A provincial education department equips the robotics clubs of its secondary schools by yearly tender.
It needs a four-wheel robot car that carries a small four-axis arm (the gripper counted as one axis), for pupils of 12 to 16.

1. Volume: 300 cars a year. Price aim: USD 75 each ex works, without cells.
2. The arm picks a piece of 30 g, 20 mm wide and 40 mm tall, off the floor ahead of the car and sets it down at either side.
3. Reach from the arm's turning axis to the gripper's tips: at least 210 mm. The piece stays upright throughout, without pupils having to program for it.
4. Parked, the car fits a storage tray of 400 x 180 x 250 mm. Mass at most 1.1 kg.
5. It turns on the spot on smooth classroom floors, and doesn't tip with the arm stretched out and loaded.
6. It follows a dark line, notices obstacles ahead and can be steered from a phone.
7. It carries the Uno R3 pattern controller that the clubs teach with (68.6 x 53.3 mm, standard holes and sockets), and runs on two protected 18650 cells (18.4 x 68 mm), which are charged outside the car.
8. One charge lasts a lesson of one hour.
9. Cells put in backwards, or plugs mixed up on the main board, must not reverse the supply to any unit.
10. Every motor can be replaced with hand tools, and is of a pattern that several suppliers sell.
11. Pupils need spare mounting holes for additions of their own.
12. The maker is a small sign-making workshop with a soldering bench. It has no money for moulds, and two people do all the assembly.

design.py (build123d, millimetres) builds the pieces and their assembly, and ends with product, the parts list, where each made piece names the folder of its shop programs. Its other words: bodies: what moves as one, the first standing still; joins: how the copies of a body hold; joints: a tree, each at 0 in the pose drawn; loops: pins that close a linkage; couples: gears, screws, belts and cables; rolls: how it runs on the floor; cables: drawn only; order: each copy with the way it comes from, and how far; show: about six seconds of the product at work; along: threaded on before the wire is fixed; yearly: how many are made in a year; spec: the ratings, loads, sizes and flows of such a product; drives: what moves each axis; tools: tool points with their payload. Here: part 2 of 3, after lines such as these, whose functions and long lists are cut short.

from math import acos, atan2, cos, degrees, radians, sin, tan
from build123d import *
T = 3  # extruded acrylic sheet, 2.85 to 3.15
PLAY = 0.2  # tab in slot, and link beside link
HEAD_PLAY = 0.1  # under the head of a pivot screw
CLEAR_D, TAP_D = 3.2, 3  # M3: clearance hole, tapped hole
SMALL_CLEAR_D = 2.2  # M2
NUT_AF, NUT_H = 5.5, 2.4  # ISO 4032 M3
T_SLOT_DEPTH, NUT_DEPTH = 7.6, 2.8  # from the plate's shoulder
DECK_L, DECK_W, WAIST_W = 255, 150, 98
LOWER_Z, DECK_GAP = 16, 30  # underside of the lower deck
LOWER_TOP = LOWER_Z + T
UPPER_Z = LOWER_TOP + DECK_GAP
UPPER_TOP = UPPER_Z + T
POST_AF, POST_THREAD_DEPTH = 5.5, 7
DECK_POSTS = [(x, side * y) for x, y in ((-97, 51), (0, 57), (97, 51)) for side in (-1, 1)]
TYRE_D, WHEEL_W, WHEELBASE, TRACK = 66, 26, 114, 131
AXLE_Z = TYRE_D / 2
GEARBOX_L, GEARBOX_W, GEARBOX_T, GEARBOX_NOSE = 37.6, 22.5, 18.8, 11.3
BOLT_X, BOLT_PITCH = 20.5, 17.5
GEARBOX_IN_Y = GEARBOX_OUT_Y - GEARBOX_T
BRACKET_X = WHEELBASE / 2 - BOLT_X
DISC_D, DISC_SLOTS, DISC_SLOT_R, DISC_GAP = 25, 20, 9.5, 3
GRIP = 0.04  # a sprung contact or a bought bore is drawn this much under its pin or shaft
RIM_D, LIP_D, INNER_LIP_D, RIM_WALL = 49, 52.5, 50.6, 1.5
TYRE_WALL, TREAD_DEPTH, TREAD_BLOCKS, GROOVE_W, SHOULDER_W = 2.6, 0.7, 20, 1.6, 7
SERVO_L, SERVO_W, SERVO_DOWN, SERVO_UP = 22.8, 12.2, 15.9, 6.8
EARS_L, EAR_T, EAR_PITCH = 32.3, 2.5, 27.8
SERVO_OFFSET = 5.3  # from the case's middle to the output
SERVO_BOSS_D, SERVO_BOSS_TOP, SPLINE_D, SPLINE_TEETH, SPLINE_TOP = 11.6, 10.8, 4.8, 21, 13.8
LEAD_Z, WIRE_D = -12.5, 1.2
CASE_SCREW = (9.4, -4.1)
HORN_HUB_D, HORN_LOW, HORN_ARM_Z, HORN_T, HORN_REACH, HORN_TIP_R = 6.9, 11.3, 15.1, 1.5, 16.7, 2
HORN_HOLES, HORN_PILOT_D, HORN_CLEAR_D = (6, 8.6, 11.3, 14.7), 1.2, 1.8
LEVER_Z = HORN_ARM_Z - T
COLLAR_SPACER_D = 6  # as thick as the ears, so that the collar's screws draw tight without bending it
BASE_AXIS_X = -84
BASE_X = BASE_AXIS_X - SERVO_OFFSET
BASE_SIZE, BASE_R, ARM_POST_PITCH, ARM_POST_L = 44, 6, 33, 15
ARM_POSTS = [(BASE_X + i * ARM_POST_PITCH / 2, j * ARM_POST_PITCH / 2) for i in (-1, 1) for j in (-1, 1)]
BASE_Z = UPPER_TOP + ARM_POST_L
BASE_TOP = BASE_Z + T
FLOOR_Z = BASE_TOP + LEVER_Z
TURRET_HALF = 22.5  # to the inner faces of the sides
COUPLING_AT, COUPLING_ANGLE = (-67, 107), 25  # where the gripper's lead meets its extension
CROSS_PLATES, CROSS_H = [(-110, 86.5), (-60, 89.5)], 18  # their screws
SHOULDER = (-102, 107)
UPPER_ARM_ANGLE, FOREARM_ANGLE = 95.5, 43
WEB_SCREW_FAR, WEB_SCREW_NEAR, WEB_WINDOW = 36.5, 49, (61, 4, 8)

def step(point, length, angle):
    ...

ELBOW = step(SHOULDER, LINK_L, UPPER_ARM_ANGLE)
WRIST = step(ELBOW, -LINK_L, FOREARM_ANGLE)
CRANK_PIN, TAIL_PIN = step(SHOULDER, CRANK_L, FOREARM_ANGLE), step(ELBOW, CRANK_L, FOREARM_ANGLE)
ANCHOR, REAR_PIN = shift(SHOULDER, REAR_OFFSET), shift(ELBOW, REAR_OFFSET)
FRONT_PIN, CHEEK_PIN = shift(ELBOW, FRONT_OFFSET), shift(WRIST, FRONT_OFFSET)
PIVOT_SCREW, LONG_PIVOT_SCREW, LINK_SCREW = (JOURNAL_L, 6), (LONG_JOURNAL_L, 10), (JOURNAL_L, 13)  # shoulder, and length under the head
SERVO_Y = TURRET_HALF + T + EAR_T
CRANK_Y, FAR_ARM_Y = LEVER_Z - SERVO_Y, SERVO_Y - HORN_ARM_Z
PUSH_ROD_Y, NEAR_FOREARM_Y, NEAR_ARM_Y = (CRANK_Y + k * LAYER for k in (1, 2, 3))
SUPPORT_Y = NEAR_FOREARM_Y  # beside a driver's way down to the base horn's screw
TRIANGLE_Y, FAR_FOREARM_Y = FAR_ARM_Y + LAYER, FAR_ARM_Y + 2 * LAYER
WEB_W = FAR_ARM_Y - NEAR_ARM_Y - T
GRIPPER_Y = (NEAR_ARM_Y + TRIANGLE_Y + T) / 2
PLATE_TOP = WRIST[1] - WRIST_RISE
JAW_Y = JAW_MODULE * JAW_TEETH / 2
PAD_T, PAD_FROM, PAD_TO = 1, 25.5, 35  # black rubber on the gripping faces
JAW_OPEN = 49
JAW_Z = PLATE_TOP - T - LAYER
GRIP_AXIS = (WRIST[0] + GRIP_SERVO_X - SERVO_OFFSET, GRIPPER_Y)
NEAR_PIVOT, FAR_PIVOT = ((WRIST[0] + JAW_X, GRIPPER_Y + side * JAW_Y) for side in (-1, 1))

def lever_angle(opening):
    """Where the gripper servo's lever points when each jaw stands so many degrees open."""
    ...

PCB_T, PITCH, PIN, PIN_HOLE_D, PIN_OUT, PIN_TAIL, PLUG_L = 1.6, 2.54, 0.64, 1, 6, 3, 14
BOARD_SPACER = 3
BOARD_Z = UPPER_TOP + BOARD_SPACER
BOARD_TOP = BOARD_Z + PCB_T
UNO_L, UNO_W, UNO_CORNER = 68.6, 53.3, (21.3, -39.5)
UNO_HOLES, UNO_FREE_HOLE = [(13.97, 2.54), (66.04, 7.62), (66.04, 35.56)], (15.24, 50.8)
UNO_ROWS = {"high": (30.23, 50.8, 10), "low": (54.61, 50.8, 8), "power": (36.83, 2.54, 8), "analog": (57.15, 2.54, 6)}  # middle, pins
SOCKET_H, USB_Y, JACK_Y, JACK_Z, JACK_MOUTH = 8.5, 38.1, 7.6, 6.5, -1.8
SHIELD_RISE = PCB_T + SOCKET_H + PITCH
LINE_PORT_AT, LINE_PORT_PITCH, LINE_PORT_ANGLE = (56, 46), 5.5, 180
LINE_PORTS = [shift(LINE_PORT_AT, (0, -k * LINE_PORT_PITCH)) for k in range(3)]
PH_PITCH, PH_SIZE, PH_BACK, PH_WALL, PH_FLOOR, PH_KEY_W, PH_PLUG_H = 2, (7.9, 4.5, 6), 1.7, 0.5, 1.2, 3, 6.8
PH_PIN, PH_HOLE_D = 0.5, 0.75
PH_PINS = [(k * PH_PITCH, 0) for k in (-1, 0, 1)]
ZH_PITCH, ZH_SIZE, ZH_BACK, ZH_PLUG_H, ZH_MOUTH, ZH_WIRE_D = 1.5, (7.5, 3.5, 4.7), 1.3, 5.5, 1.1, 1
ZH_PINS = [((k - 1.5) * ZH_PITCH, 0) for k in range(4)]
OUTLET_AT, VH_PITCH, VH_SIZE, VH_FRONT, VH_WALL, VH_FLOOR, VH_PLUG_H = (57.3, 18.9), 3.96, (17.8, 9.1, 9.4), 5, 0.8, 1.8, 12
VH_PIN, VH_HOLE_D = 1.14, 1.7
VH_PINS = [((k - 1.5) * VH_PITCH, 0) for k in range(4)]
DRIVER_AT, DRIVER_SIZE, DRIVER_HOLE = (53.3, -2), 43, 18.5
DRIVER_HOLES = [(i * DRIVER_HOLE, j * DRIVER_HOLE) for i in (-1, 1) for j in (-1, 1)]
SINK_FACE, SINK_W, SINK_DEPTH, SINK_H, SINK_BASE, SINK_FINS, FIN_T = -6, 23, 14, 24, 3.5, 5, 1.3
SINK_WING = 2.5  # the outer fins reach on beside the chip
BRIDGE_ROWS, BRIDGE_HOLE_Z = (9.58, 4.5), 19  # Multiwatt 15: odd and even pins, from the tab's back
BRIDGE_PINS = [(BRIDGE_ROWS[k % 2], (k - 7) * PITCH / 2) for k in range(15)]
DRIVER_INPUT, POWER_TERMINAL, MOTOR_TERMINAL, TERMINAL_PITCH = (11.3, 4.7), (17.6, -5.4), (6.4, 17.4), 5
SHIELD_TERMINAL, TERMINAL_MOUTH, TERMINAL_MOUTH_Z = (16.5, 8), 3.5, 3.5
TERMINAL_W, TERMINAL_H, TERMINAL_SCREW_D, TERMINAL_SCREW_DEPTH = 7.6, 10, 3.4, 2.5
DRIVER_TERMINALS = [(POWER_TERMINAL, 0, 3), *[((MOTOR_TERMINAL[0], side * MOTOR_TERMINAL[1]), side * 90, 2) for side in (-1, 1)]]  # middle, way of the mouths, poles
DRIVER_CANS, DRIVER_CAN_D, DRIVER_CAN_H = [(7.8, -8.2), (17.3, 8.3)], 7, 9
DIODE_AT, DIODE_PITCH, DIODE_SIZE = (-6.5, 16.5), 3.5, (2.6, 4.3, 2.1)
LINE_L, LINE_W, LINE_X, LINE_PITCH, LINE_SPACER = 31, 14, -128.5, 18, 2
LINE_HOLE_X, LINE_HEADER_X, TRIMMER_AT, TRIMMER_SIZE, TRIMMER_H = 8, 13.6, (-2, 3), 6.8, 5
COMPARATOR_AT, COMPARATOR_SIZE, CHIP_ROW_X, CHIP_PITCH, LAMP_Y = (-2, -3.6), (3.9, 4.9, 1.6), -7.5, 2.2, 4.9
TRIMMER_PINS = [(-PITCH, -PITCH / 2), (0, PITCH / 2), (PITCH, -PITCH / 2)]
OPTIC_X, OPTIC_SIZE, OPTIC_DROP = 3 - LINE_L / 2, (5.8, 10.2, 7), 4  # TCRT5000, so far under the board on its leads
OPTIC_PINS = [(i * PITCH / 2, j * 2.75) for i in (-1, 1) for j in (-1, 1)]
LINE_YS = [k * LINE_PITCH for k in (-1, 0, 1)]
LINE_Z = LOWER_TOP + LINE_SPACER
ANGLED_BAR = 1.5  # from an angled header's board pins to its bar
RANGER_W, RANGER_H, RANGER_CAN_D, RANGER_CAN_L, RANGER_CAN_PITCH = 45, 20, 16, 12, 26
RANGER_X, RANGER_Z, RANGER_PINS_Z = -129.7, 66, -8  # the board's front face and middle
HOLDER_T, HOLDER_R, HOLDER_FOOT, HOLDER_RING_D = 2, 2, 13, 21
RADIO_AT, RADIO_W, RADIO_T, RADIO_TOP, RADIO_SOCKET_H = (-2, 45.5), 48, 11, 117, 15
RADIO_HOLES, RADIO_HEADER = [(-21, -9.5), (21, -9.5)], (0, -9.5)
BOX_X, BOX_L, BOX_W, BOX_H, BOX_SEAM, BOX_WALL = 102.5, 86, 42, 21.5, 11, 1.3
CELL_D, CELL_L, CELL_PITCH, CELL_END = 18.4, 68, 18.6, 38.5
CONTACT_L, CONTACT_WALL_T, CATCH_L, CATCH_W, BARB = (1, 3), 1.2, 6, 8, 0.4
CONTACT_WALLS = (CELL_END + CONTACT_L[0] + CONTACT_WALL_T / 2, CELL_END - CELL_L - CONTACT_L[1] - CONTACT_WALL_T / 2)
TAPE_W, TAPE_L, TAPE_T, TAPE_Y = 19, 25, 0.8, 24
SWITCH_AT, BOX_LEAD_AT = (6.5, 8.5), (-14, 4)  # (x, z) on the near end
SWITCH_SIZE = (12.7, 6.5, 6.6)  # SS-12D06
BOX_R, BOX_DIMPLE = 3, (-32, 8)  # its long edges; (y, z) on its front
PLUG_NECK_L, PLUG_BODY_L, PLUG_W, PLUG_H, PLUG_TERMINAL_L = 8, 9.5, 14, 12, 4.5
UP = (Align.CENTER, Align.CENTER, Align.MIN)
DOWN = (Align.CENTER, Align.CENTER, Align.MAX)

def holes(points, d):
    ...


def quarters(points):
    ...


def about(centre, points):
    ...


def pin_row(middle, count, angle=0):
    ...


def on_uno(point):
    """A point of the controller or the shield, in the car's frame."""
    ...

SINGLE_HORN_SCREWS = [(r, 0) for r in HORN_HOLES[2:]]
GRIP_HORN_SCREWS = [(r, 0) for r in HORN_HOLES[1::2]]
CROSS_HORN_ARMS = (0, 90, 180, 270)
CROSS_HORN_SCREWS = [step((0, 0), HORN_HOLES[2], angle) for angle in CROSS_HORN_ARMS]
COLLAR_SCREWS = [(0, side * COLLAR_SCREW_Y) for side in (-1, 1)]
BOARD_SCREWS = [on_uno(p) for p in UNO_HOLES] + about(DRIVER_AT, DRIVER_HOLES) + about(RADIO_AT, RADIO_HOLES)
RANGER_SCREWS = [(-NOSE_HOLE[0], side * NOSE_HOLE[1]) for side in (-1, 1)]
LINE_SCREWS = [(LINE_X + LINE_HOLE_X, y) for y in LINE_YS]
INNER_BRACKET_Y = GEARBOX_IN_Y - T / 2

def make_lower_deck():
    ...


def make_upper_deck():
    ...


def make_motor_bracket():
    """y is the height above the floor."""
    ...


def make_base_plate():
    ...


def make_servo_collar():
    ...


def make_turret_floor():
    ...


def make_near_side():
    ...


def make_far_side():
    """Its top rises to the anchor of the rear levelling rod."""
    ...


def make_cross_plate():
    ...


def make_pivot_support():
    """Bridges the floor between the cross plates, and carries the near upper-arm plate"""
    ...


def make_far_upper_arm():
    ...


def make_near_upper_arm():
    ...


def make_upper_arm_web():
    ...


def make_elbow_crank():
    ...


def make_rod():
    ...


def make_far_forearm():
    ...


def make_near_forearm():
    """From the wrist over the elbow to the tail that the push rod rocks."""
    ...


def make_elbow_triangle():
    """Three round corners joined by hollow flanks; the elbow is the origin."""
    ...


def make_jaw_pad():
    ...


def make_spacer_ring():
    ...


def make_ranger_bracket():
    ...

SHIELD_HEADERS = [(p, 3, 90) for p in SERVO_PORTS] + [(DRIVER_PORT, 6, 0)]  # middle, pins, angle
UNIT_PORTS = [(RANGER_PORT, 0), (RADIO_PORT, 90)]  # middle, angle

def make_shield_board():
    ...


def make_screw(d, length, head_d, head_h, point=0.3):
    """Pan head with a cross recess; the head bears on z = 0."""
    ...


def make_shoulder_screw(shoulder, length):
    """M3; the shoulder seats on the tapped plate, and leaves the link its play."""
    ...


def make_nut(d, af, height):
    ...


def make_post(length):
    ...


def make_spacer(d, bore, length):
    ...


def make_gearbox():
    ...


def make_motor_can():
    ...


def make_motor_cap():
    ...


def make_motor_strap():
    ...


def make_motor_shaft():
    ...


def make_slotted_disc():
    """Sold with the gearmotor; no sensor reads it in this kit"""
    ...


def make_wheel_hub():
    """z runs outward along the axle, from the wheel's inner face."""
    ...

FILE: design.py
def make_tyre():
    """A rubber shell about z, centred on its middle plane."""
    crown, seat, half, lip = TYRE_D / 2, RIM_D / 2, WHEEL_W / 2, LIP_D / 2 + 0.1
    bead, root, row = half - RIM_WALL, crown - TREAD_DEPTH, half - SHOULDER_W
    with BuildPart() as tyre:
        with BuildSketch(Plane.XZ) as section:
            Polygon((seat, bead), (lip, bead), (lip, half), (crown - 3, half), (crown - 0.8, half - 2), (crown, half - 5), (crown, 0),
                    (crown - TYRE_WALL, 0), (crown - TYRE_WALL, bead - 2), (crown - TYRE_WALL - 1.5, bead - 0.8), (lip + 1, bead - 0.8),
                    (lip, bead - 2), (seat, bead - 2), align=None)
            fillet(section.vertices().filter_by(lambda v: v.X > crown - 3.1 and v.Y > bead - 0.6), 3)
            mirror(about=Plane.XZ)
            with Locations(*[(root, y) for y in (-row, 0, row)]):
                Rectangle(2, GROOVE_W * 0.75, align=(Align.MIN, Align.CENTER), mode=Mode.SUBTRACT)
        revolve(axis=Axis.Z)
        with BuildPart(mode=Mode.PRIVATE) as grooves:  # one pitch: a chevron in the middle, a straight groove over each shoulder
            for side in (-1, 1):
                with BuildSketch(Plane.YZ.offset(root - 0.05)):
                    Polygon(*[(y, side * z) for y, z in ((-2.5, 0), (GROOVE_W - 2.3, 0), (2.5, row), (2.3 - GROOVE_W, row))], align=None)
                extrude(amount=2, dir=(1, 0, 0))
                with BuildSketch(Plane.XZ.rotated((0, 0, 180 / TREAD_BLOCKS))):
                    Polygon(*[(r, side * z) for r, z in ((root - 0.05, row), (root - 0.05, half - 4.6), (root - 0.8, half - 2.2), (crown - 3.4, half),
                                                         (crown + 1, half), (crown + 1, row))], align=None)
                extrude(amount=GROOVE_W / 2 + 0.2, both=True)
        with PolarLocations(0, TREAD_BLOCKS):
            add(grooves.part, mode=Mode.SUBTRACT)
    return tyre.part


def make_tyre_liner():
    """Sponge ring inside the tyre"""
    with BuildPart() as liner:
        with BuildSketch():
            Circle(TYRE_D / 2 - TYRE_WALL)
            Circle(RIM_D / 2, mode=Mode.SUBTRACT)
        extrude(amount=WHEEL_W / 2 - RIM_WALL - 2.5, both=True)
    return liner.part


# ---- Bought: micro servo; the output is z, the lead leaves at +x
def make_servo_case():
    with BuildPart() as case:
        with BuildSketch(Plane.XY.offset(-SERVO_DOWN)):
            with Locations((-SERVO_OFFSET, 0)):
                RectangleRounded(SERVO_L, SERVO_W, 0.8)
        extrude(amount=SERVO_DOWN + SERVO_UP)
        with BuildSketch(Plane.XY.offset(LEAD_Z), Plane.XY.offset(EAR_T + 0.6)):  # seams of the cover and the gear cap
            with Locations((-SERVO_OFFSET, 0)):
                Rectangle(SERVO_L + 1, SERVO_W + 1)
                RectangleRounded(SERVO_L - 0.4, SERVO_W - 0.4, 0.6, mode=Mode.SUBTRACT)
        extrude(amount=0.25, mode=Mode.SUBTRACT)
        with BuildSketch():
            with Locations((-SERVO_OFFSET, 0)):
                RectangleRounded(EARS_L, SERVO_W, 1)
                with GridLocations(EAR_PITCH, 0, 2, 1):
                    Circle(1, mode=Mode.SUBTRACT)
        extrude(amount=EAR_T)
        with BuildSketch(Plane.XY.offset(SERVO_UP)):
            Circle(SERVO_BOSS_D / 2)
            with Locations((-6.5, 0)):
                Circle(2.8)
        extrude(amount=SERVO_BOSS_TOP - SERVO_UP)
        with Locations((0, 0, SERVO_BOSS_TOP)):
            Cylinder(SPLINE_D / 2 + 0.05, 4, align=DOWN, mode=Mode.SUBTRACT)
        with Locations((SERVO_L / 2 - SERVO_OFFSET, 0, LEAD_Z)):
            Box(2, 3 * WIRE_D + 0.5, WIRE_D + 0.5, mode=Mode.SUBTRACT)
        with Locations(*[(side * CASE_SCREW[0] - SERVO_OFFSET, side * CASE_SCREW[1], -SERVO_DOWN) for side in (-1, 1)]):
            Cylinder(1.3, 1, align=UP, mode=Mode.SUBTRACT)
    return case.part


def make_servo_case_screws():
    """Their heads"""
    with BuildPart() as screws:
        with Locations(*[(side * CASE_SCREW[0] - SERVO_OFFSET, side * CASE_SCREW[1], -SERVO_DOWN) for side in (-1, 1)]):
            Cylinder(1.2, 1, align=UP)
            Box(1.6, 0.35, 0.8, mode=Mode.SUBTRACT)
            Box(0.35, 1.6, 0.8, mode=Mode.SUBTRACT)
    return screws.part


def spline(d):
    with BuildSketch(mode=Mode.PRIVATE) as sketch:
        Polygon(*[step((0, 0), d / 2 - 0.25 * (k % 2), k * 180 / SPLINE_TEETH) for k in range(2 * SPLINE_TEETH)], align=None)
    return sketch.sketch


def make_servo_output():
    with BuildPart() as output:
        with Locations((0, 0, SERVO_BOSS_TOP - 3.9)):
            Cylinder(SPLINE_D / 2, HORN_LOW - SERVO_BOSS_TOP + 3.9, align=UP)
        with BuildSketch(Plane.XY.offset(HORN_LOW)):
            add(spline(SPLINE_D))
        extrude(amount=SPLINE_TOP - HORN_LOW)
        with Locations((0, 0, SPLINE_TOP)):
            Cylinder(1, 5, align=DOWN, mode=Mode.SUBTRACT)
    return output.part


def make_horn(angles):
    """In its servo's frame, with an arm along each angle."""
    with BuildPart() as horn:
        with Locations((0, 0, HORN_LOW)):
            Cylinder(HORN_HUB_D / 2, HORN_ARM_Z - HORN_LOW, align=UP)
        with BuildSketch(Plane.XY.offset(HORN_ARM_Z)):
            Circle(HORN_HUB_D / 2 + 0.5)
            with Locations(*[Rot(0, 0, angle) for angle in angles]):
                end = HORN_REACH - HORN_TIP_R
                Polygon((0, -3), (end, -HORN_TIP_R), (end, HORN_TIP_R), (0, 3), align=None)
                with Locations((end, 0)):
                    Circle(HORN_TIP_R)
                with Locations(*[(r, 0) for r in HORN_HOLES]):
                    Circle(HORN_PILOT_D / 2, mode=Mode.SUBTRACT)
        extrude(amount=HORN_T)
        with BuildSketch(Plane.XY.offset(HORN_LOW)):
            add(spline(SPLINE_D))
        extrude(amount=SPLINE_TOP - HORN_LOW, mode=Mode.SUBTRACT)
        with Locations((0, 0, HORN_ARM_Z + HORN_T)):
            CounterBoreHole(SMALL_CLEAR_D / 2, 2.2, HORN_T)
    return horn.part


# ---- Bought: headers and plugs, 2.54 pitch with 0.64 square pins except for the JST ones; the row lies along x, the board's face is z = 0
def make_pin_header(count):
    with BuildPart() as header:
        Box(count * PITCH, PITCH, PITCH, align=UP)
        with Locations(*[(x, y, -PIN_TAIL) for x, y in pin_row((0, 0), count)]):
            Box(PIN, PIN, PIN_TAIL + PITCH + PIN_OUT, align=UP)
    return header.part


def make_angled_header():
    """Four pins that bend toward -y."""
    with BuildPart() as header:
        with Locations((0, -ANGLED_BAR - PITCH / 2, 0)):
            Box(4 * PITCH, PITCH, PITCH, align=UP)
        with Locations(*[(x, PIN / 2, (PITCH + PIN) / 2) for x, _ in pin_row((0, 0), 4)]):
            Box(PIN, PIN, PIN_TAIL + (PITCH + PIN) / 2 - 0.4, align=(Align.CENTER, Align.MAX, Align.MAX))
            Box(PIN, PIN / 2 + ANGLED_BAR + PITCH + PIN_OUT, PIN, align=(Align.CENTER, Align.MAX, Align.MAX))
    return header.part


def make_plug(count):
    """Crimp housing, its mouth on z = 0."""
    with BuildPart() as plug:
        Box(count * PITCH - 0.04, PITCH - 0.04, PLUG_L, align=UP)
        with Locations(*pin_row((0, 0), count)):
            Box(PIN - GRIP, PIN - GRIP, PIN_OUT + 0.5, align=UP, mode=Mode.SUBTRACT)
            with Locations((0, 0, PLUG_L)):
                Box(1.7, 1.7, 2, align=DOWN, mode=Mode.SUBTRACT)
            with Locations((0, PITCH / 2, 8)):  # window of the contact's catch
                Box(1.4, 0.7, 3, mode=Mode.SUBTRACT)
    return plug.part


def make_lead_coupling():
    """A servo's plug in the socket of its extension, along z."""
    with BuildPart() as coupling:
        Box(3 * PITCH, PITCH, 2 * PLUG_L, align=UP)
        with Locations((0, 0, PLUG_L)):  # the seam between plug and socket
            Box(3 * PITCH + 1, PITCH + 1, 0.3, mode=Mode.SUBTRACT)
        with Locations(*pin_row((0, 0), 3)):  # the mated contacts
            Box(1.7, 1.7, 2 * PLUG_L - 4, align=UP)
        with Locations(*[(x, y, z) for x, y in pin_row((0, 0), 3) for z in (0, 2 * PLUG_L)]):  # mouths for the wires
            Box(1.7, 1.7, 4, mode=Mode.SUBTRACT)
    return coupling.part


def make_outlet():
    """JST VH, shrouded; two slots in its front wall key the plug"""
    length, w, h = VH_SIZE
    with BuildPart() as outlet:
        with Locations((0, w / 2 - VH_FRONT)):
            Box(length, w, h, align=UP)
            with Locations((0, 0, VH_FLOOR)):
                Box(length - 2 * VH_WALL, w - 2 * VH_WALL, h, align=UP, mode=Mode.SUBTRACT)
        with Locations(*[(x, -VH_FRONT, VH_FLOOR) for x, _ in VH_PINS[::3]]):
            Box(1.4, 2 * VH_WALL, h, align=UP, mode=Mode.SUBTRACT)
        with Locations(*[(x, y, -PIN_TAIL) for x, y in VH_PINS]):
            Box(VH_PIN, VH_PIN, PIN_TAIL + h - 0.5, align=UP)
    return outlet.part


def make_outlet_plug():
    """JST VHR-4N, its mouth on z = 0"""
    length, w, h = VH_SIZE
    with BuildPart() as plug:
        with Locations((0, w / 2 - VH_FRONT)):
            Box(length - 2 * VH_WALL - PLAY, w - 2 * VH_WALL - PLAY, VH_PLUG_H, align=UP)
            with Locations((0, 0, VH_PLUG_H)):
                Box(length, w - 2 * VH_WALL - PLAY, VH_WALL, align=DOWN)
        with Locations(*[(x, VH_WALL - VH_FRONT, 0) for x, _ in VH_PINS[::3]]):
            Box(1, 2 * VH_WALL, h - VH_FLOOR, align=UP)  # keys
        with Locations(*VH_PINS):
            Box(VH_PIN - GRIP, VH_PIN - GRIP, h - VH_FLOOR, align=UP, mode=Mode.SUBTRACT)
            with Locations((0, 0, VH_PLUG_H)):
                Box(1.9, 1.9, 2, align=DOWN, mode=Mode.SUBTRACT)
    return plug.part


def make_line_port(size=PH_SIZE, back=PH_BACK, pins=PH_PINS):
    """JST B3B-PH-K, or B4B-ZR by its own sizes; a window in its back wall keys the plug"""
    length, w, h = size
    with BuildPart() as port:
        with Locations((0, back - w / 2)):
            Box(length, w, h, align=UP)
            with Locations((0, 0, PH_FLOOR)):
                Box(length - 2 * PH_WALL, w - 2 * PH_WALL, h, align=UP, mode=Mode.SUBTRACT)
        with Locations((0, back, PH_FLOOR)):
            Box(PH_KEY_W, 2 * PH_WALL, h, align=UP, mode=Mode.SUBTRACT)
        with Locations(*[(x, y, -PIN_TAIL) for x, y in pins]):
            Box(PH_PIN, PH_PIN, PIN_TAIL + h - 0.5, align=UP)
    return port.part


def make_line_plug(size=PH_SIZE, back=PH_BACK, pins=PH_PINS, height=PH_PLUG_H, mouth=1.5):
    """JST PHR-3, or ZHR-4 by its own sizes, its mouth on z = 0"""
    length, w, h = size
    with BuildPart() as plug:
        with Locations((0, back - w / 2)):
            Box(length - 2 * PH_WALL - PLAY, w - 2 * PH_WALL - PLAY, height, align=UP)
            chamfer(plug.edges().group_by(Axis.Z)[0], 0.3)  # lead-in
            with Locations((0, 0, height)):
                Box(length, w - 2 * PH_WALL - PLAY, 2 * PH_WALL, align=DOWN)
        with Locations((0, back - PH_WALL)):
            Box(PH_KEY_W - PLAY, 2 * PH_WALL, h - PH_FLOOR, align=UP)  # key
        with Locations(*pins):
            Box(PH_PIN - GRIP, PH_PIN - GRIP, h - PH_FLOOR, align=UP, mode=Mode.SUBTRACT)
            with Locations((0, 0, height)):
                Box(mouth, mouth, 1.5, align=DOWN, mode=Mode.SUBTRACT)
    return plug.part


# ---- Bought: motor driver module; its parts stand on z = 0
def make_motor_driver_board():
    with BuildPart() as board:
        with BuildSketch():
            RectangleRounded(DRIVER_SIZE, DRIVER_SIZE, 1)
            add(holes(DRIVER_HOLES, CLEAR_D), mode=Mode.SUBTRACT)
            add(holes(pin_row(DRIVER_INPUT, 6, 90) + about((SINK_FACE, 0), BRIDGE_PINS), PIN_HOLE_D), mode=Mode.SUBTRACT)
        extrude(amount=PCB_T)
    return board.part


def make_bridge_chip():
    """Multiwatt 15, upright; the tab's back is x = 0."""
    with BuildPart() as chip:
        with Locations((0, 0, 4.5)):
            Box(4.5, 20, 10.7, align=(Align.MIN, Align.CENTER, Align.MIN))
            Box(1.6, 20, 17.5, align=(Align.MIN, Align.CENTER, Align.MIN))
        with Locations((0, 0, BRIDGE_HOLE_Z)):
            Cylinder(1.85, 6, rotation=(0, 90, 0), mode=Mode.SUBTRACT)
        for x, y in BRIDGE_PINS:
            with Locations((x, y, -PIN_TAIL)):
                Box(0.5, 0.7, PIN_TAIL + 3.5, align=UP)
            with Locations((2.7, y, 3)):
                Box(x - 2.7, 0.7, 0.5, align=(Align.MIN, Align.CENTER, Align.MIN))
                Box(0.5, 0.7, 2, align=UP)
    return chip.part


def make_heat_sink():
    with BuildPart() as sink:
        with BuildSketch():
            Rectangle(SINK_BASE, SINK_W, align=(Align.MAX, Align.CENTER))
            with GridLocations(0, (SINK_W - FIN_T) / (SINK_FINS - 1), 1, SINK_FINS):
                Rectangle(SINK_DEPTH, FIN_T, align=(Align.MAX, Align.CENTER))
            with GridLocations(0, SINK_W - FIN_T, 1, 2):
                Rectangle(SINK_WING, FIN_T, align=(Align.MIN, Align.CENTER))
        extrude(amount=SINK_H)
        with Locations((0, 0, BRIDGE_HOLE_Z)):
            Cylinder(TAP_D / 2, 12, rotation=(0, 90, 0), mode=Mode.SUBTRACT)
    return sink.part


def terminal_block(poles):
    """Its mouths face +x."""
    half, shoulder = TERMINAL_W / 2, 0.65 * TERMINAL_H
    with BuildPart(mode=Mode.PRIVATE) as block:
        with BuildSketch(Plane.XZ):
            Polygon((-half, 0), (half, 0), (half, shoulder), (half - 1, TERMINAL_H), (1 - half, TERMINAL_H), (-half, shoulder), align=None)
        extrude(amount=poles * TERMINAL_PITCH / 2, both=True)
        with GridLocations(0, TERMINAL_PITCH, 1, poles):
            with Locations((0, 0, TERMINAL_H)):
                Cylinder(TERMINAL_SCREW_D / 2, TERMINAL_SCREW_DEPTH, align=DOWN, mode=Mode.SUBTRACT)
            with Locations((half, 0, TERMINAL_MOUTH_Z)):
                Box(TERMINAL_W, 3.2, 3.6, mode=Mode.SUBTRACT)
    return block.part


def make_driver_terminals():
    with BuildPart() as terminals:
        for middle, angle, poles in DRIVER_TERMINALS:
            with Locations(Location(middle, angle)):
                add(terminal_block(poles))
    return terminals.part


def make_driver_metal():
    """Two capacitors, and the slotted screws of the terminals."""
    with BuildPart() as metal:
        with Locations(*DRIVER_CANS):
            Cylinder(DRIVER_CAN_D / 2, DRIVER_CAN_H, align=UP)
            fillet(metal.edges().group_by(Axis.Z)[-1], 0.5)
            with Locations((0, 0, 1.8)):
                Torus(DRIVER_CAN_D / 2, 0.4, mode=Mode.SUBTRACT)  # crimp
        for middle, angle, poles in DRIVER_TERMINALS:
            with Locations(Location((*middle, TERMINAL_H - TERMINAL_SCREW_DEPTH), angle)), GridLocations(0, TERMINAL_PITCH, 1, poles):
                Cylinder(TERMINAL_SCREW_D / 2 - 0.1, 1.5, align=UP)
                with Locations((0, 0, 1.5)):
                    Box(TERMINAL_SCREW_D, 0.6, 1.2, mode=Mode.SUBTRACT)
    return metal.part


def make_driver_diodes():
    """Four flyback diodes a side, and the input header."""
    with BuildPart() as diodes:
        with Locations(*[(DIODE_AT[0], side * DIODE_AT[1]) for side in (-1, 1)]), GridLocations(DIODE_PITCH, 0, 4, 1):
            Box(*DIODE_SIZE, align=UP)
        with Locations(Location(DRIVER_INPUT, 90)):
            add(make_pin_header(6))
    return diodes.part


# ---- Bought: line module; its parts stand on z = 0
def make_line_sensor_board():
    with BuildPart() as board:
        with BuildSketch():
            RectangleRounded(LINE_L, LINE_W, 0.5)
            add(holes([(LINE_HOLE_X, 0)], SMALL_CLEAR_D), mode=Mode.SUBTRACT)
            for pins in (pin_row((LINE_HEADER_X, 0), 4, 90), about(TRIMMER_AT, TRIMMER_PINS), about((OPTIC_X, 0), OPTIC_PINS)):
                add(holes(pins, PIN_HOLE_D), mode=Mode.SUBTRACT)
        extrude(amount=PCB_T)
    return board.part


def make_line_comparator():
    with BuildPart() as chip:
        with Locations(COMPARATOR_AT):
            Box(*COMPARATOR_SIZE, align=UP)
        chamfer(chip.edges().group_by(Axis.Z)[-1], 0.2)
    return chip.part


def make_line_chips():
    """The comparator's legs, a row of five chip parts, and the lamps' resistors."""
    with BuildPart() as chips:
        with Locations(COMPARATOR_AT), GridLocations(COMPARATOR_SIZE[0] + 1, PITCH / 2, 2, 4):
            Box(1, 0.4, 0.8, align=UP)
        with Locations((CHIP_ROW_X, 0)), GridLocations(0, CHIP_PITCH, 1, 5):
            Box(2, 1.2, 0.6, align=UP)
        with Locations((LINE_HOLE_X - 3.6, 0)), GridLocations(0, 2 * LAMP_Y, 1, 2):
            Box(2, 1.2, 0.6, align=UP)
    return chips.part


def make_line_lamps():
    with BuildPart() as lamps:
        with Locations((LINE_HOLE_X, 0)), GridLocations(0, 2 * LAMP_Y, 1, 2):
            Box(2, 1.2, 0.8, align=UP)
    return lamps.part


def make_trimmer():
    with BuildPart() as trimmer:
        Box(TRIMMER_SIZE, TRIMMER_SIZE, TRIMMER_H, align=UP)
        with Locations((0, 0, TRIMMER_H)):
            Cylinder(1.7, 0.4, align=DOWN, mode=Mode.SUBTRACT)
            Box(2.8, 0.6, 1.2, align=DOWN, mode=Mode.SUBTRACT)
            Box(0.6, 2.8, 1.2, align=DOWN, mode=Mode.SUBTRACT)
        with Locations(*TRIMMER_PINS):
            Cylinder(0.35, PIN_TAIL - 0.4, align=DOWN)
    return trimmer.part


def make_optical_head():
    """Emitter and phototransistor side by side, looking down; the board's underside is z = 0."""
    w, length, h = OPTIC_SIZE
    lenses = [(0, side * 2.3, -OPTIC_DROP - h) for side in (-1, 1)]
    with BuildPart() as head:
        with Locations((0, 0, -OPTIC_DROP)):
            Box(w, length, h - 2.5, align=DOWN)
            chamfer(head.edges().filter_by(Axis.Z), 0.8)
            Box(w, 1, h, align=DOWN)  # screen between the lenses
        with Locations(*lenses):
            Cylinder(1.5, 2.5, align=UP)
        fillet(head.edges().filter_by(GeomType.CIRCLE).group_by(Axis.Z)[0], 1.2)
        with Locations(*[(x, y, -OPTIC_DROP) for x, y in OPTIC_PINS]):
            Box(0.5, 0.5, OPTIC_DROP + PCB_T + 1, align=UP)
    return head.part


# ---- Bought: controller; its board's underside is z = 0
def make_controller_board():
    with BuildPart() as board:
        with BuildSketch():
            RectangleRounded(UNO_L, UNO_W, 1, align=(Align.MIN, Align.MIN))
            add(holes(UNO_HOLES + [UNO_FREE_HOLE], CLEAR_D), mode=Mode.SUBTRACT)
        extrude(amount=PCB_T)
    return board.part


def make_controller_sockets():
    """Four pin sockets, the 5.5 x 2.1 barrel jack, and the chips."""
    with BuildPart() as sockets:
        for x, y, count in UNO_ROWS.values():
            with Locations((x, y, PCB_T)):
                Box(count * PITCH, PITCH, SOCKET_H, align=UP)
            with Locations(*[(*pin, PCB_T + SOCKET_H) for pin in pin_row((x, y), count)]):
                Box(PIN - GRIP, PIN - GRIP, PIN_OUT + 0.5, align=DOWN, mode=Mode.SUBTRACT)
        with Locations((JACK_MOUTH, JACK_Y, PCB_T)):
            Box(12.6, 9, 10.9, align=(Align.MIN, Align.CENTER, Align.MIN))
        with BuildSketch(Plane((JACK_MOUTH, JACK_Y, PCB_T + JACK_Z), z_dir=(1, 0, 0))):
            Circle((5.5 - GRIP) / 2)
        extrude(amount=10, mode=Mode.SUBTRACT)
        for x, y, l, w, h in ((48, 20, 7, 7, 1.2), (20, 35, 10, 4, 1.6), (8, 18, 3.5, 6.5, 1.7)):
            with Locations((x, y, PCB_T)):
                Box(l, w, h, align=UP)
    return sockets.part


def make_controller_metal():
    """USB B socket, reset button, crystal and two capacitors."""
    with BuildPart() as metal:
        with Locations((-6.3, USB_Y, PCB_T)):
            Box(16.3, 12, 10.9, align=(Align.MIN, Align.CENTER, Align.MIN))
        with BuildSketch(Plane((-6.3, USB_Y, PCB_T + 5.7), x_dir=(0, 1, 0), z_dir=(1, 0, 0))):
            Polygon((-4.2, -3.9), (4.2, -3.9), (4.2, 2.3), (2.8, 3.9), (-2.8, 3.9), (-4.2, 2.3), align=None)
            Rectangle(5.6, 3.2, mode=Mode.SUBTRACT)
        extrude(amount=9, mode=Mode.SUBTRACT)
        with Locations((5, 49, PCB_T)):
            Box(6, 6, 2, align=UP)
            Cylinder(1.6, 3.2, align=UP)
        with BuildSketch(Plane.XY.offset(PCB_T)):
            with Locations((19, 26)):
                SlotOverall(11, 4.5)
        extrude(amount=3.5)
        with Locations((19, 11, PCB_T), (26.5, 11, PCB_T)):
            Cylinder(3.15, 5.4, align=UP)
    return metal.part


def make_power_plug():
    """5.5 x 2.1 barrel plug; it points to -z from its shoulder."""
    with BuildPart() as plug:
        Cylinder(5.5 / 2, 9.5, align=DOWN)
        Cone(4.2, 5.2, PLUG_NECK_L, align=UP)
        with Locations(*[(0, 0, 1.5 + 1.8 * k) for k in range(4)]):
            Cylinder(5.6, 0.9, align=UP)  # grip ribs
        with BuildSketch(Plane.XY.offset(PLUG_NECK_L)):
            RectangleRounded(PLUG_W, PLUG_H, 2)
        extrude(amount=PLUG_BODY_L)
    return plug.part


def make_power_plug_terminal():
    with BuildPart() as terminal:
        with Locations((0, 0, PLUG_NECK_L + PLUG_BODY_L)):
            Box(PLUG_W - 2, PLUG_H - 1, PLUG_TERMINAL_L, align=UP)
            with GridLocations(TERMINAL_PITCH, 0, 2, 1):
                with Locations((0, -2, 0.5)):
                    Box(3, 3.4, PLUG_TERMINAL_L, align=UP, mode=Mode.SUBTRACT)
                with Locations((0, PLUG_H / 2, PLUG_TERMINAL_L / 2)):
                    Cylinder(1.7, 5, rotation=(90, 0, 0), mode=Mode.SUBTRACT)
    return terminal.part


# ---- Bought: ranger; it looks along z from its board's front face, y is up
RANGER_CANS = [(side * RANGER_CAN_PITCH / 2, 0) for side in (-1, 1)]


def make_ranger_board():
    with BuildPart() as board:
        with BuildSketch():
            Rectangle(RANGER_W, RANGER_H)
            add(holes(quarters([(RANGER_W / 2 - 1.7, RANGER_H / 2 - 1.7)]), 1.8), mode=Mode.SUBTRACT)
        extrude(amount=-PCB_T)
    return board.part


def make_ranger_cans():
    with BuildPart() as cans:
        with Locations(*RANGER_CANS):
            Cylinder(RANGER_CAN_D / 2, RANGER_CAN_L, align=UP)
        chamfer(cans.edges().group_by(Axis.Z)[-1], 0.5)
        with Locations(*[(x, y, RANGER_CAN_L) for x, y in RANGER_CANS]):
            Cylinder(RANGER_CAN_D / 2 - 1.7, 1.2, align=DOWN, mode=Mode.SUBTRACT)
        with BuildSketch():
            with Locations((0, RANGER_H / 2 - 2.2)):
                SlotOverall(9.5, 3.6)  # crystal
        extrude(amount=3.5)
    return cans.part


def make_ranger_mesh():
    with BuildPart() as mesh:
        with Locations(*[(x, y, RANGER_CAN_L - 1.2) for x, y in RANGER_CANS]):
            Cylinder(RANGER_CAN_D / 2 - 1.7, 0.7, align=UP)
            with Locations((0, 0, 0.5)):
                with GridLocations(1.4, 0, 9, 1):
                    Box(0.4, RANGER_CAN_D, 0.3, align=UP, mode=Mode.SUBTRACT)
    return mesh.part


def make_ranger_header():
    """Header and chips on the board's back"""
    with BuildPart() as header:
        with Locations((0, RANGER_PINS_Z, -PCB_T)):
            Box(4 * PITCH, PITCH, PITCH, align=DOWN)
            with Locations(*pin_row((0, 0), 4)):
                Box(PIN, PIN, PITCH + PIN_OUT, align=DOWN)
        with Locations(*[(x, 1, -PCB_T) for x in (-14, 0, 14)]):
            Box(4, 9, 1.6, align=DOWN)
    return header.part


# ---- Bought: radio receiver on its socket board
def make_receiver_board():
    with BuildPart() as board:
        with BuildSketch():
            with Locations((0, -3.5)):
                RectangleRounded(RADIO_W + 2, 20, 1)
            add(holes(RADIO_HOLES, CLEAR_D), mode=Mode.SUBTRACT)
        extrude(amount=PCB_T)
    return board.part


def make_receiver_case():
    top = RADIO_TOP - BOARD_Z
    with BuildPart() as case:
        with BuildSketch(Plane.XY.offset(PCB_T + RADIO_SOCKET_H)):
            RectangleRounded(RADIO_W, RADIO_T, 2)
        extrude(amount=top - PCB_T - RADIO_SOCKET_H)
        fillet(case.edges().group_by(Axis.Z)[-1], 0.8)
        with Locations((0, 0, top)):
            Box(20, 5, 0.4, align=DOWN, mode=Mode.SUBTRACT)
            with GridLocations(10, 0, 2, 1):
                Cylinder(1, 1.2, align=DOWN, mode=Mode.SUBTRACT)  # windows of two lamps
        with BuildSketch(Plane.XY.offset(PCB_T)):
            RectangleRounded(RADIO_W - 6, RADIO_T - 1, 2)
        extrude(amount=RADIO_SOCKET_H)
        with Locations((*RADIO_HEADER, PCB_T)):
            Box(4 * PITCH, PITCH, PITCH, align=UP)
            with Locations(*pin_row((0, 0), 4)):
                Box(PIN, PIN, PITCH + PIN_OUT, align=UP)
    return case.part


# ---- Bought: battery box
def box_shell():
    with BuildPart() as shell:
        Box(BOX_W, BOX_L, BOX_H, align=UP)
        fillet(shell.edges().filter_by(Axis.Y), BOX_R)
        fillet(shell.faces().filter_by(Axis.Y).edges(), 0.8)
        with Locations((0, 0, BOX_WALL)):
            Box(BOX_W - 2 * BOX_WALL, BOX_L - 2 * BOX_WALL, BOX_H - 2 * BOX_WALL, align=UP, mode=Mode.SUBTRACT)
    return shell.part


def make_battery_case():
    with BuildPart() as case:
        add(box_shell())
        split(bisect_by=Plane.XY.offset(BOX_SEAM), keep=Keep.BOTTOM)
        with Locations(*[(0, y, BOX_WALL) for y in CONTACT_WALLS]):  # walls to which the contacts are riveted
            Box(BOX_W - 2 * BOX_WALL - 1, CONTACT_WALL_T, BOX_SEAM + 5 - BOX_WALL, align=UP)
        with Locations((SWITCH_AT[0], BOX_WALL - BOX_L / 2, BOX_WALL)):  # pocket of the switch
            Box(SWITCH_SIZE[0] + 2, SWITCH_SIZE[1] + 0.6, BOX_SEAM + 2 - BOX_WALL, align=(Align.CENTER, Align.MIN, Align.MIN))
        add([make_battery_contacts(), make_battery_switch()], mode=Mode.SUBTRACT)
        with Locations(*[(side * (BOX_W / 2 - BOX_WALL), 0, BOX_SEAM - CATCH_L + 0.8) for side in (-1, 1)]):  # notches for the lid's catches
            Box(2 * BARB + 0.2, CATCH_W + 1, 1.8, mode=Mode.SUBTRACT)
        with Locations(*[(0, y, BOX_WALL) for y in (-10, 10)]):  # saddles
            Box(BOX_W - 2 * BOX_WALL, 1.2, 6, align=UP)
        with Locations(*[(side * CELL_PITCH / 2, 0, BOX_H / 2) for side in (-1, 1)]):
            Cylinder(CELL_D / 2, 30, rotation=(90, 0, 0), mode=Mode.SUBTRACT)
        with Locations((SWITCH_AT[0], -BOX_L / 2, SWITCH_AT[1])):
            Box(10, 2 * BOX_WALL, 4, mode=Mode.SUBTRACT)
        with Locations((BOX_LEAD_AT[0], -BOX_L / 2, BOX_LEAD_AT[1])):
            Cylinder(2, 2 * BOX_WALL, rotation=(90, 0, 0), mode=Mode.SUBTRACT)
        with Locations((-BOX_W / 2, *BOX_DIMPLE)):
            Cylinder(1, 1, rotation=(0, 90, 0), mode=Mode.SUBTRACT)
    return case.part


def make_battery_lid():
    with BuildPart() as lid:
        add(box_shell())
        split(bisect_by=Plane.XY.offset(BOX_SEAM), keep=Keep.TOP)
        chamfer(lid.faces().sort_by(Axis.Z)[0].outer_wire().edges(), 0.25)
        wall, tip = BOX_W / 2 - BOX_WALL, BOX_SEAM - CATCH_L
        with BuildSketch(Plane.XZ):  # catches
            Polygon((wall - 0.1, tip), (wall + BARB, tip + 1.6), (wall - 0.1, tip + 1.6), (wall - 0.1, BOX_H - BOX_WALL),
                    (wall - 1, BOX_H - BOX_WALL), (wall - 1, tip), align=None)
            mirror(about=Plane.YZ)
        extrude(amount=CATCH_W / 2, both=True)
    return lid.part


def make_battery_switch():
    with BuildPart() as switch:
        with Locations((SWITCH_AT[0], BOX_WALL - BOX_L / 2, SWITCH_AT[1])):
            Box(*SWITCH_SIZE, align=(Align.CENTER, Align.MIN, Align.CENTER))
            with Locations((2.8, 0, 0)):
                Box(3.8, BOX_WALL + 2, 3.6, align=(Align.CENTER, Align.MAX, Align.CENTER))  # knob
    return switch.part


def make_battery_contacts():
    """A plate at each plus pole and a spring at each minus pole"""
    with BuildPart() as contacts:
        for y, inward, length in zip(CONTACT_WALLS, (-1, 1), CONTACT_L):
            with Locations(*[Plane((side * CELL_PITCH / 2, y + inward * CONTACT_WALL_T / 2, BOX_H / 2), z_dir=(0, inward, 0)) for side in (-1, 1)]):
                Cylinder(3.5, length, align=UP)
                Cylinder(1, CONTACT_WALL_T, align=DOWN)
                with Locations((0, 0, -CONTACT_WALL_T)):
                    Cylinder(2, 0.4, align=DOWN)
    return contacts.part


def make_battery_tape():
    with BuildPart() as tape:
        Box(TAPE_W, TAPE_L, TAPE_T, align=DOWN)
    return tape.part


def make_cell():
    """IEC 18650, with its protection board."""
    with BuildPart() as cell:
        Cylinder(CELL_D / 2, CELL_L - 1.2, align=UP)
        chamfer(cell.edges().filter_by(GeomType.CIRCLE), 0.4)
        Cylinder(3.3, CELL_L, align=UP)
    return cell.part


# ---- Places
X, Y, Z = Vector(1, 0, 0), Vector(0, 1, 0), Vector(0, 0, 1)


def at(point, y):
    """A point of the arm's plane, at y."""
    return Vector(point[0], y, point[1])


def way(angle):
    return at(step((0, 0), 1, angle), 0)


def frame(origin, z, x=None):
    return Location(Plane(origin, x_dir=x, z_dir=z))


def level(point, z, angle=0):
    return Pos(*point, z) * Rot(0, 0, angle)


def upright(point, y, angle=0):
    """A plate in the arm's plane, its near face at y."""
    return frame(at(point, y + T), -Y, way(angle))


def under(point, z):
    return frame((*point, z), -Z)


def from_near(point, y):
    return frame(at(point, y), -Y)


def from_far(point, y):
    return frame(at(point, y), Y)


CORNERS = [(end, side) for end in (-1, 1) for side in (-1, 1)]  # front near, front far, rear near, rear far
MOTORS = [frame((end * WHEELBASE / 2, side * GEARBOX_IN_Y, AXLE_Z), side * Y, end * X) for end, side in CORNERS]
WHEEL_TURN = [Rot(0, 0, angle) for angle in (27, 0, 42, 0)]
AXLES = [motor * turn for motor, turn in zip(MOTORS, WHEEL_TURN)]
HUB_Z = (TRACK - WHEEL_W) / 2 - GEARBOX_IN_Y
BOLTS = [motor * Pos(-BOLT_X, side * BOLT_PITCH / 2) for motor in MOTORS for side in (-1, 1)]
GRIP_ORIGIN = (WRIST[0], GRIPPER_Y)
SERVO_SEATS = [  # origin, the output's way, the lead's way, the horn's way: base, shoulder, elbow, gripper
    (Vector(BASE_AXIS_X, 0, BASE_TOP), Z, X, X),
    (at(SHOULDER, SERVO_Y), -Y, -X, way(UPPER_ARM_ANGLE)),
    (at(SHOULDER, -SERVO_Y), Y, -X, way(FOREARM_ANGLE)),
    (Vector(*GRIP_AXIS, PLATE_TOP + EAR_T), -Z, -X, Vector(step((0, 0), 1, lever_angle(JAW_OPEN)))),
]
SERVOS = [frame(origin, out, lead) for origin, out, lead, _ in SERVO_SEATS]
HORNS = [frame(origin, out, arm) for origin, out, _, arm in SERVO_SEATS]
COLLAR_SPOTS = about((-SERVO_OFFSET, 0), COLLAR_SCREWS)
UNO = level(UNO_CORNER, BOARD_Z, 90)
SHIELD = UNO * Pos(0, 0, SHIELD_RISE)
DRIVER = level(DRIVER_AT, BOARD_Z)
RADIO = level(RADIO_AT, BOARD_Z)
LINES = [level((LINE_X, y), LINE_Z) for y in LINE_YS]
RANGER = frame((RANGER_X, 0, RANGER_Z), -X, -Y)
BOX = level((BOX_X, 0), UPPER_TOP + TAPE_T)
POWER_PLUG = frame((*on_uno((JACK_MOUTH, JACK_Y)), BOARD_TOP + JACK_Z), -Y, X)
SHIELD_PORTS = [SHIELD * level(middle, PCB_T, angle) for middle, _, angle in SHIELD_HEADERS]
DRIVER_HEADER = DRIVER * level(DRIVER_INPUT, PCB_T, 90)
OUTLET = SHIELD * level(OUTLET_AT, PCB_T, 90)
OUTLET_PLUG = OUTLET * Pos(0, 0, VH_FLOOR)
LINE_SOCKETS = [SHIELD * level(port, PCB_T, LINE_PORT_ANGLE) for port in LINE_PORTS]
LINE_PLUGS = [socket * Pos(0, 0, PH_FLOOR) for socket in LINE_SOCKETS]
UNIT_SOCKETS = [SHIELD * level(middle, PCB_T, angle) for middle, angle in UNIT_PORTS]
UNIT_PLUGS = [socket * Pos(0, 0, PH_FLOOR) for socket in UNIT_SOCKETS]

JAWS = [level(NEAR_PIVOT, JAW_Z, 180 + JAW_OPEN), level(FAR_PIVOT, JAW_Z + T, 180 - JAW_OPEN) * Rot(180, 0, 0)]
PAD = frame(((PAD_FROM + PAD_TO) / 2, PAD_T - JAW_Y, T / 2), -Y, X)  # on its jaw
LINE_HEADERS = [line * level((LINE_HEADER_X, 0), PCB_T, 90) for line in LINES]
SEATED = Pos(0, 0, PITCH)  # a plug on its header's bar
PLUGS_3 = [port * SEATED for port in SHIELD_PORTS[:4]]
PLUGS_6 = [SHIELD_PORTS[4] * SEATED, DRIVER_HEADER * SEATED]
PLUGS_4 = [RANGER * frame((0, RANGER_PINS_Z, -PCB_T - PITCH), -Z, X),
           RADIO * level(RADIO_HEADER, PCB_T) * SEATED]
PLUGS_4 += [header * frame((0, -ANGLED_BAR - PITCH, PITCH / 2), -Y, X) for header in LINE_HEADERS]
WEB = frame(at(SHOULDER, FAR_ARM_Y - WEB_W / 2), way(UPPER_ARM_ANGLE - 90) * -1, way(UPPER_ARM_ANGLE)) * Pos(0, 0, -T / 2)
WEB_FAR, WEB_NEAR = (step(SHOULDER, s, UPPER_ARM_ANGLE) for s in (WEB_SCREW_FAR, WEB_SCREW_NEAR))
SIDE_OUT = TURRET_HALF + T
COUPLING = frame(at(COUPLING_AT, 2), way(COUPLING_ANGLE), way(COUPLING_ANGLE + 90))

if __name__ == "__main__":
    screw_6, screw_8, screw_10, screw_12, bolt = (make_screw(3, length, 5.6, 2.4) for length in (6, 8, 10, 12, 30))
    pivot_screw, long_pivot_screw = make_shoulder_screw(*PIVOT_SCREW), make_shoulder_screw(*LONG_PIVOT_SCREW)
    horn_screw, line_screw = (make_screw(2, length, 4, 1.6, 0.2) for length in (5, 10))
    lever_screw = make_screw(1.7, 6, 3.2, 1.4, 1.3)
    nut, small_nut = make_nut(3, NUT_AF, NUT_H), make_nut(2, 4, 1.6)
    deck_post, arm_post = make_post(DECK_GAP), make_post(ARM_POST_L)
    board_spacer, line_spacer = make_nut(3, POST_AF, BOARD_SPACER), make_spacer(4, SMALL_CLEAR_D, LINE_SPACER)
    collar_spacer, pad = make_spacer(COLLAR_SPACER_D, CLEAR_D, EAR_T), make_jaw_pad()
    bracket, disc, hub, tyre, liner = make_motor_bracket(), make_slotted_disc(), make_wheel_hub(), make_tyre(), make_tyre_liner()
    gearbox, can, cap, strap, shaft = make_gearbox(), make_motor_can(), make_motor_cap(), make_motor_strap(), make_motor_shaft()
    case, case_screws, output, horn = make_servo_case(), make_servo_case_screws(), make_servo_output(), make_horn([0])
    collar, cross_plate, rod, ring = make_servo_collar(), make_cross_plate(), make_rod(), make_spacer_ring()
    line_board, trimmer, angled_header, cell = make_line_sensor_board(), make_trimmer(), make_angled_header(), make_cell()
    optical_head, comparator, line_chips, lamps = make_optical_head(), make_line_comparator(), make_line_chips(), make_line_lamps()
    header = {count: make_pin_header(count) for count in (3, 6, 8, 10)}
    plug = {count: make_plug(count) for count in (3, 4, 6)}
    line_port, line_plug = make_line_port(), make_line_plug()
    unit_port, unit_plug = make_line_port(ZH_SIZE, ZH_BACK, ZH_PINS), make_line_plug(ZH_SIZE, ZH_BACK, ZH_PINS, ZH_PLUG_H, ZH_MOUTH)
    stacked = {name: SHIELD * frame((x, y, 0), -Z, X) for name, (x, y, _) in UNO_ROWS.items()}

    assembly = Compound(children=[
        Pos(0, 0, LOWER_Z) * make_lower_deck(),  # Lower deck-1
        Pos(0, 0, UPPER_Z) * make_upper_deck(),  # Upper deck-1
        *[level(p, LOWER_TOP) * deck_post for p in DECK_POSTS],  # Deck post
        *[under(p, LOWER_Z) * screw_8 for p in DECK_POSTS],  # Deck screw
        *[level(p, UPPER_TOP) * screw_8 for p in DECK_POSTS],  # Deck screw
        *[upright((end * BRACKET_X, 0), side * INNER_BRACKET_Y - T / 2) * bracket for end, side in CORNERS],  # Motor bracket
        *[upright((end * BRACKET_X, 0), side * (WAIST_W - T) / 2 - T / 2) * bracket for end, side in CORNERS],  # Motor bracket
        *[place * gearbox for place in MOTORS],  # Wheel gearbox
        *[place * can for place in MOTORS],  # Wheel motor
        *[place * cap for place in MOTORS],  # Motor cap
        *[place * strap for place in MOTORS],  # Motor strap
        *[place * shaft for place in AXLES],  # Wheel shaft
        *[place * Pos(0, 0, GEARBOX_T + T) * bolt for place in BOLTS],  # Motor bolt
        *[place * under((0, 0), -T) * nut for place in BOLTS],  # Motor nut
        *[place * Pos(0, 0, -DISC_GAP - T) * disc for place in AXLES],  # Slotted disc
        *[place * Pos(0, 0, HUB_Z) * hub for place in AXLES],  # Wheel hub
        *[place * Pos(0, 0, HUB_Z + WHEEL_W / 2) * liner for place in AXLES],  # Tyre liner
        *[place * Pos(0, 0, HUB_Z + WHEEL_W / 2) * tyre for place in AXLES],  # Tyre
        *[place * line_board for place in LINES],  # Line sensor board
        *[place * level(TRIMMER_AT, PCB_T) * trimmer for place in LINES],  # Trimmer
        *[place * Pos(OPTIC_X, 0) * optical_head for place in LINES],  # Optical head
        *[place * angled_header for place in LINE_HEADERS],  # Angled header
        *[place * Pos(0, 0, PCB_T) * comparator for place in LINES],  # Line comparator
        *[place * Pos(0, 0, PCB_T) * line_chips for place in LINES],  # Line chips
        *[place * Pos(0, 0, PCB_T) * lamps for place in LINES],  # Line lamps
        *[level(p, LOWER_TOP) * line_spacer for p in LINE_SCREWS],  # Line spacer
        *[level(p, LINE_Z + PCB_T) * line_screw for p in LINE_SCREWS],  # Line screw
        *[under(p, LOWER_Z) * small_nut for p in LINE_SCREWS],  # Line nut
        Pos(RANGER_X, 0, UPPER_Z) * make_ranger_bracket(),  # Ranger bracket-1
        *[level(p, UPPER_TOP) * screw_8 for p in RANGER_SCREWS],  # Ranger screw
        *[under(p, UPPER_Z - HOLDER_T) * nut for p in RANGER_SCREWS],  # Ranger nut
        RANGER * make_ranger_board(),  # Ranger board-1
        RANGER * make_ranger_cans(),  # Ranger transducers-1
        RANGER * make_ranger_mesh(),  # Ranger mesh-1
        RANGER * make_ranger_header(),  # Ranger header-1
        *[level(p, UPPER_TOP) * board_spacer for p in BOARD_SCREWS],  # Board spacer
        *[level(p, BOARD_TOP) * screw_10 for p in BOARD_SCREWS],  # Board screw
        *[under(p, UPPER_Z) * nut for p in BOARD_SCREWS],  # Board nut
        UNO * make_controller_board(),  # Controller board-1
        UNO * make_controller_sockets(),  # Controller sockets-1
        UNO * make_controller_metal(),  # Controller USB socket-1
        POWER_PLUG * make_power_plug(),  # Power plug-1
        POWER_PLUG * make_power_plug_terminal(),  # Power plug terminal-1
        SHIELD * make_shield_board(),  # Shield board-1
        stacked["high"] * header[10],  # Pin header 10-1
        *[stacked[name] * header[8] for name in ("low", "power")],  # Pin header 8
        *[place * header[6] for place in (stacked["analog"], SHIELD_PORTS[4])],  # Pin header 6
        *[place * unit_port for place in UNIT_SOCKETS],  # Unit port
        *[place * unit_plug for place in UNIT_PLUGS],  # Unit plug
        *[place * header[3] for place in SHIELD_PORTS[:4]],  # Pin header 3
        *[place * plug[3] for place in PLUGS_3],  # Plug 3
        *[place * plug[4] for place in PLUGS_4],  # Plug 4
        *[place * plug[6] for place in PLUGS_6],  # Plug 6
        OUTLET * make_outlet(),  # Outlet-1
        OUTLET_PLUG * make_outlet_plug(),  # Outlet plug-1
        *[place * line_port for place in LINE_SOCKETS],  # Line port
        *[place * line_plug for place in LINE_PLUGS],  # Line plug
        DRIVER * make_motor_driver_board(),  # Motor driver board-1
        DRIVER * Pos(0, 0, PCB_T) * make_driver_terminals(),  # Driver terminals-1
        DRIVER * Pos(0, 0, PCB_T) * make_driver_metal(),  # Driver capacitors-1
        DRIVER * Pos(0, 0, PCB_T) * make_driver_diodes(),  # Driver diodes-1
        DRIVER * Pos(SINK_FACE, 0, PCB_T) * make_bridge_chip(),  # Bridge chip-1
        DRIVER * Pos(SINK_FACE, 0, PCB_T) * make_heat_sink(),  # Heat sink-1
        DRIVER * frame((SINK_FACE + 1.6, 0, PCB_T + BRIDGE_HOLE_Z), X) * screw_6,  # Sink screw-1
        RADIO * make_receiver_board(),  # Receiver board-1
        RADIO * make_receiver_case(),  # Receiver case-1
        BOX * make_battery_case(),  # Battery case-1
        BOX * make_battery_lid(),  # Battery lid-1
        BOX * make_battery_switch(),  # Battery switch-1
        BOX * make_battery_contacts(),  # Battery contacts-1
        BOX * frame((-CELL_PITCH / 2, CELL_END, BOX_H / 2), -Y) * cell,  # Cell-1
        BOX * frame((CELL_PITCH / 2, CELL_END - CELL_L, BOX_H / 2), Y) * cell,  # Cell-2
        *[BOX * Pos(0, side * TAPE_Y) * make_battery_tape() for side in (-1, 1)],  # Battery tape
        *[level(p, UPPER_TOP) * arm_post for p in ARM_POSTS],  # Arm post
        *[under(p, UPPER_Z) * screw_8 for p in ARM_POSTS],  # Arm post screw
        *[level(p, BASE_TOP) * screw_8 for p in ARM_POSTS],  # Arm post screw
        level((BASE_X, 0), BASE_Z) * make_base_plate(),  # Base plate-1
        SERVOS[0] * case,  # Base servo case-1
        HORNS[0] * output,  # Base servo output-1
        HORNS[0] * make_horn(CROSS_HORN_ARMS),  # Cross horn-1
        *[place * case for place in SERVOS[1:]],  # Servo case
        *[place * case_screws for place in SERVOS[1:]],  # Servo case screws
        *[place * output for place in HORNS[1:]],  # Servo output
        *[place * horn for place in HORNS[1:]],  # Horn
        *[place * Pos(0, 0, HORN_ARM_Z) * horn_screw for place in HORNS],  # Horn screw
        *[HORNS[0] * under(p, LEVER_Z) * lever_screw for p in CROSS_HORN_SCREWS],  # Lever screw
        *[place * under(p, LEVER_Z) * lever_screw for place in HORNS[1:3] for p in SINGLE_HORN_SCREWS],  # Lever screw
        *[HORNS[3] * under(p, LEVER_Z) * lever_screw for p in GRIP_HORN_SCREWS],  # Lever screw
        SERVOS[0] * Pos(-SERVO_OFFSET, 0, EAR_T) * collar,  # Servo collar-1
        *[place * Pos(-SERVO_OFFSET, 0, -T) * collar for place in SERVOS[1:3]],  # Servo collar
        *[place * level(p, 0) * collar_spacer for place in SERVOS[:3] for p in COLLAR_SPOTS],  # Collar spacer
        *[SERVOS[0] * level(p, EAR_T + T) * screw_12 for p in COLLAR_SPOTS],  # Collar screw
        *[place * under(p, -T) * screw_12 for place in SERVOS[1:3] for p in COLLAR_SPOTS],  # Collar screw
        *[SERVOS[0] * under(p, -T) * nut for p in COLLAR_SPOTS],  # Collar nut
        *[place * level(p, EAR_T + T, 90) * nut for place in SERVOS[1:3] for p in COLLAR_SPOTS],  # Collar nut
        level((BASE_AXIS_X, 0), FLOOR_Z) * make_turret_floor(),  # Turret floor-1
        upright((0, 0), -SIDE_OUT) * make_near_side(),  # Near side-1
        upright((0, 0), TURRET_HALF) * make_far_side(),  # Far side-1
        *[frame((x - T / 2, 0, z), X, Y) * cross_plate for x, z in CROSS_PLATES],  # Cross plate
        *[frame(at(p, side * SIDE_OUT), side * Y) * screw_10 for side in (-1, 1) for p in CROSS_PLATES],  # Turret screw
        *[frame(at(p, side * (TURRET_HALF - NUT_DEPTH)), -side * Y, X) * nut for side in (-1, 1) for p in CROSS_PLATES],  # Turret nut
        upright((0, 0), SUPPORT_Y) * make_pivot_support(),  # Pivot support-1
        upright(SHOULDER, FAR_ARM_Y, UPPER_ARM_ANGLE) * make_far_upper_arm(),  # Far upper arm-1
        upright(SHOULDER, NEAR_ARM_Y, UPPER_ARM_ANGLE) * make_near_upper_arm(),  # Near upper arm-1
        WEB * make_upper_arm_web(),  # Upper arm web-1
        from_far(WEB_FAR, FAR_ARM_Y + T) * screw_10,  # Web screw-1
        from_near(WEB_NEAR, NEAR_ARM_Y) * screw_10,  # Web screw-2
        frame(at(WEB_FAR, FAR_ARM_Y - NUT_DEPTH), -Y, way(UPPER_ARM_ANGLE - 90)) * nut,  # Web nut-1
        frame(at(WEB_NEAR, NEAR_ARM_Y + T + NUT_DEPTH), Y, way(UPPER_ARM_ANGLE - 90)) * nut,  # Web nut-2
        upright(SHOULDER, CRANK_Y, FOREARM_ANGLE) * make_elbow_crank(),  # Elbow crank-1
        upright(CRANK_PIN, PUSH_ROD_Y, UPPER_ARM_ANGLE) * rod,  # Rod-1
        upright(ANCHOR, FAR_FOREARM_Y, UPPER_ARM_ANGLE) * rod,  # Rod-2
        upright(CHEEK_PIN, FAR_ARM_Y, FOREARM_ANGLE) * rod,  # Rod-3
        upright(ELBOW, TRIANGLE_Y) * make_elbow_triangle(),  # Elbow triangle-1
        upright(WRIST, NEAR_FOREARM_Y, FOREARM_ANGLE) * make_near_forearm(),  # Near forearm-1
        upright(WRIST, FAR_FOREARM_Y, FOREARM_ANGLE) * make_far_forearm(),  # Far forearm-1
        from_far(SHOULDER, NEAR_ARM_Y + T + HEAD_PLAY) * pivot_screw,  # Pivot screw-1
        from_near(ANCHOR, FAR_FOREARM_Y - HEAD_PLAY) * pivot_screw,  # Pivot screw-2
        from_far(CRANK_PIN, PUSH_ROD_Y + T + HEAD_PLAY) * pivot_screw,  # Pivot screw-3
        from_near(TAIL_PIN, PUSH_ROD_Y - HEAD_PLAY) * pivot_screw,  # Pivot screw-4
        from_near(ELBOW, NEAR_FOREARM_Y - HEAD_PLAY) * pivot_screw,  # Pivot screw-5
        from_far(REAR_PIN, FAR_FOREARM_Y + T + HEAD_PLAY) * pivot_screw,  # Pivot screw-6
        from_near(FRONT_PIN, FAR_ARM_Y - HEAD_PLAY) * pivot_screw,  # Pivot screw-7
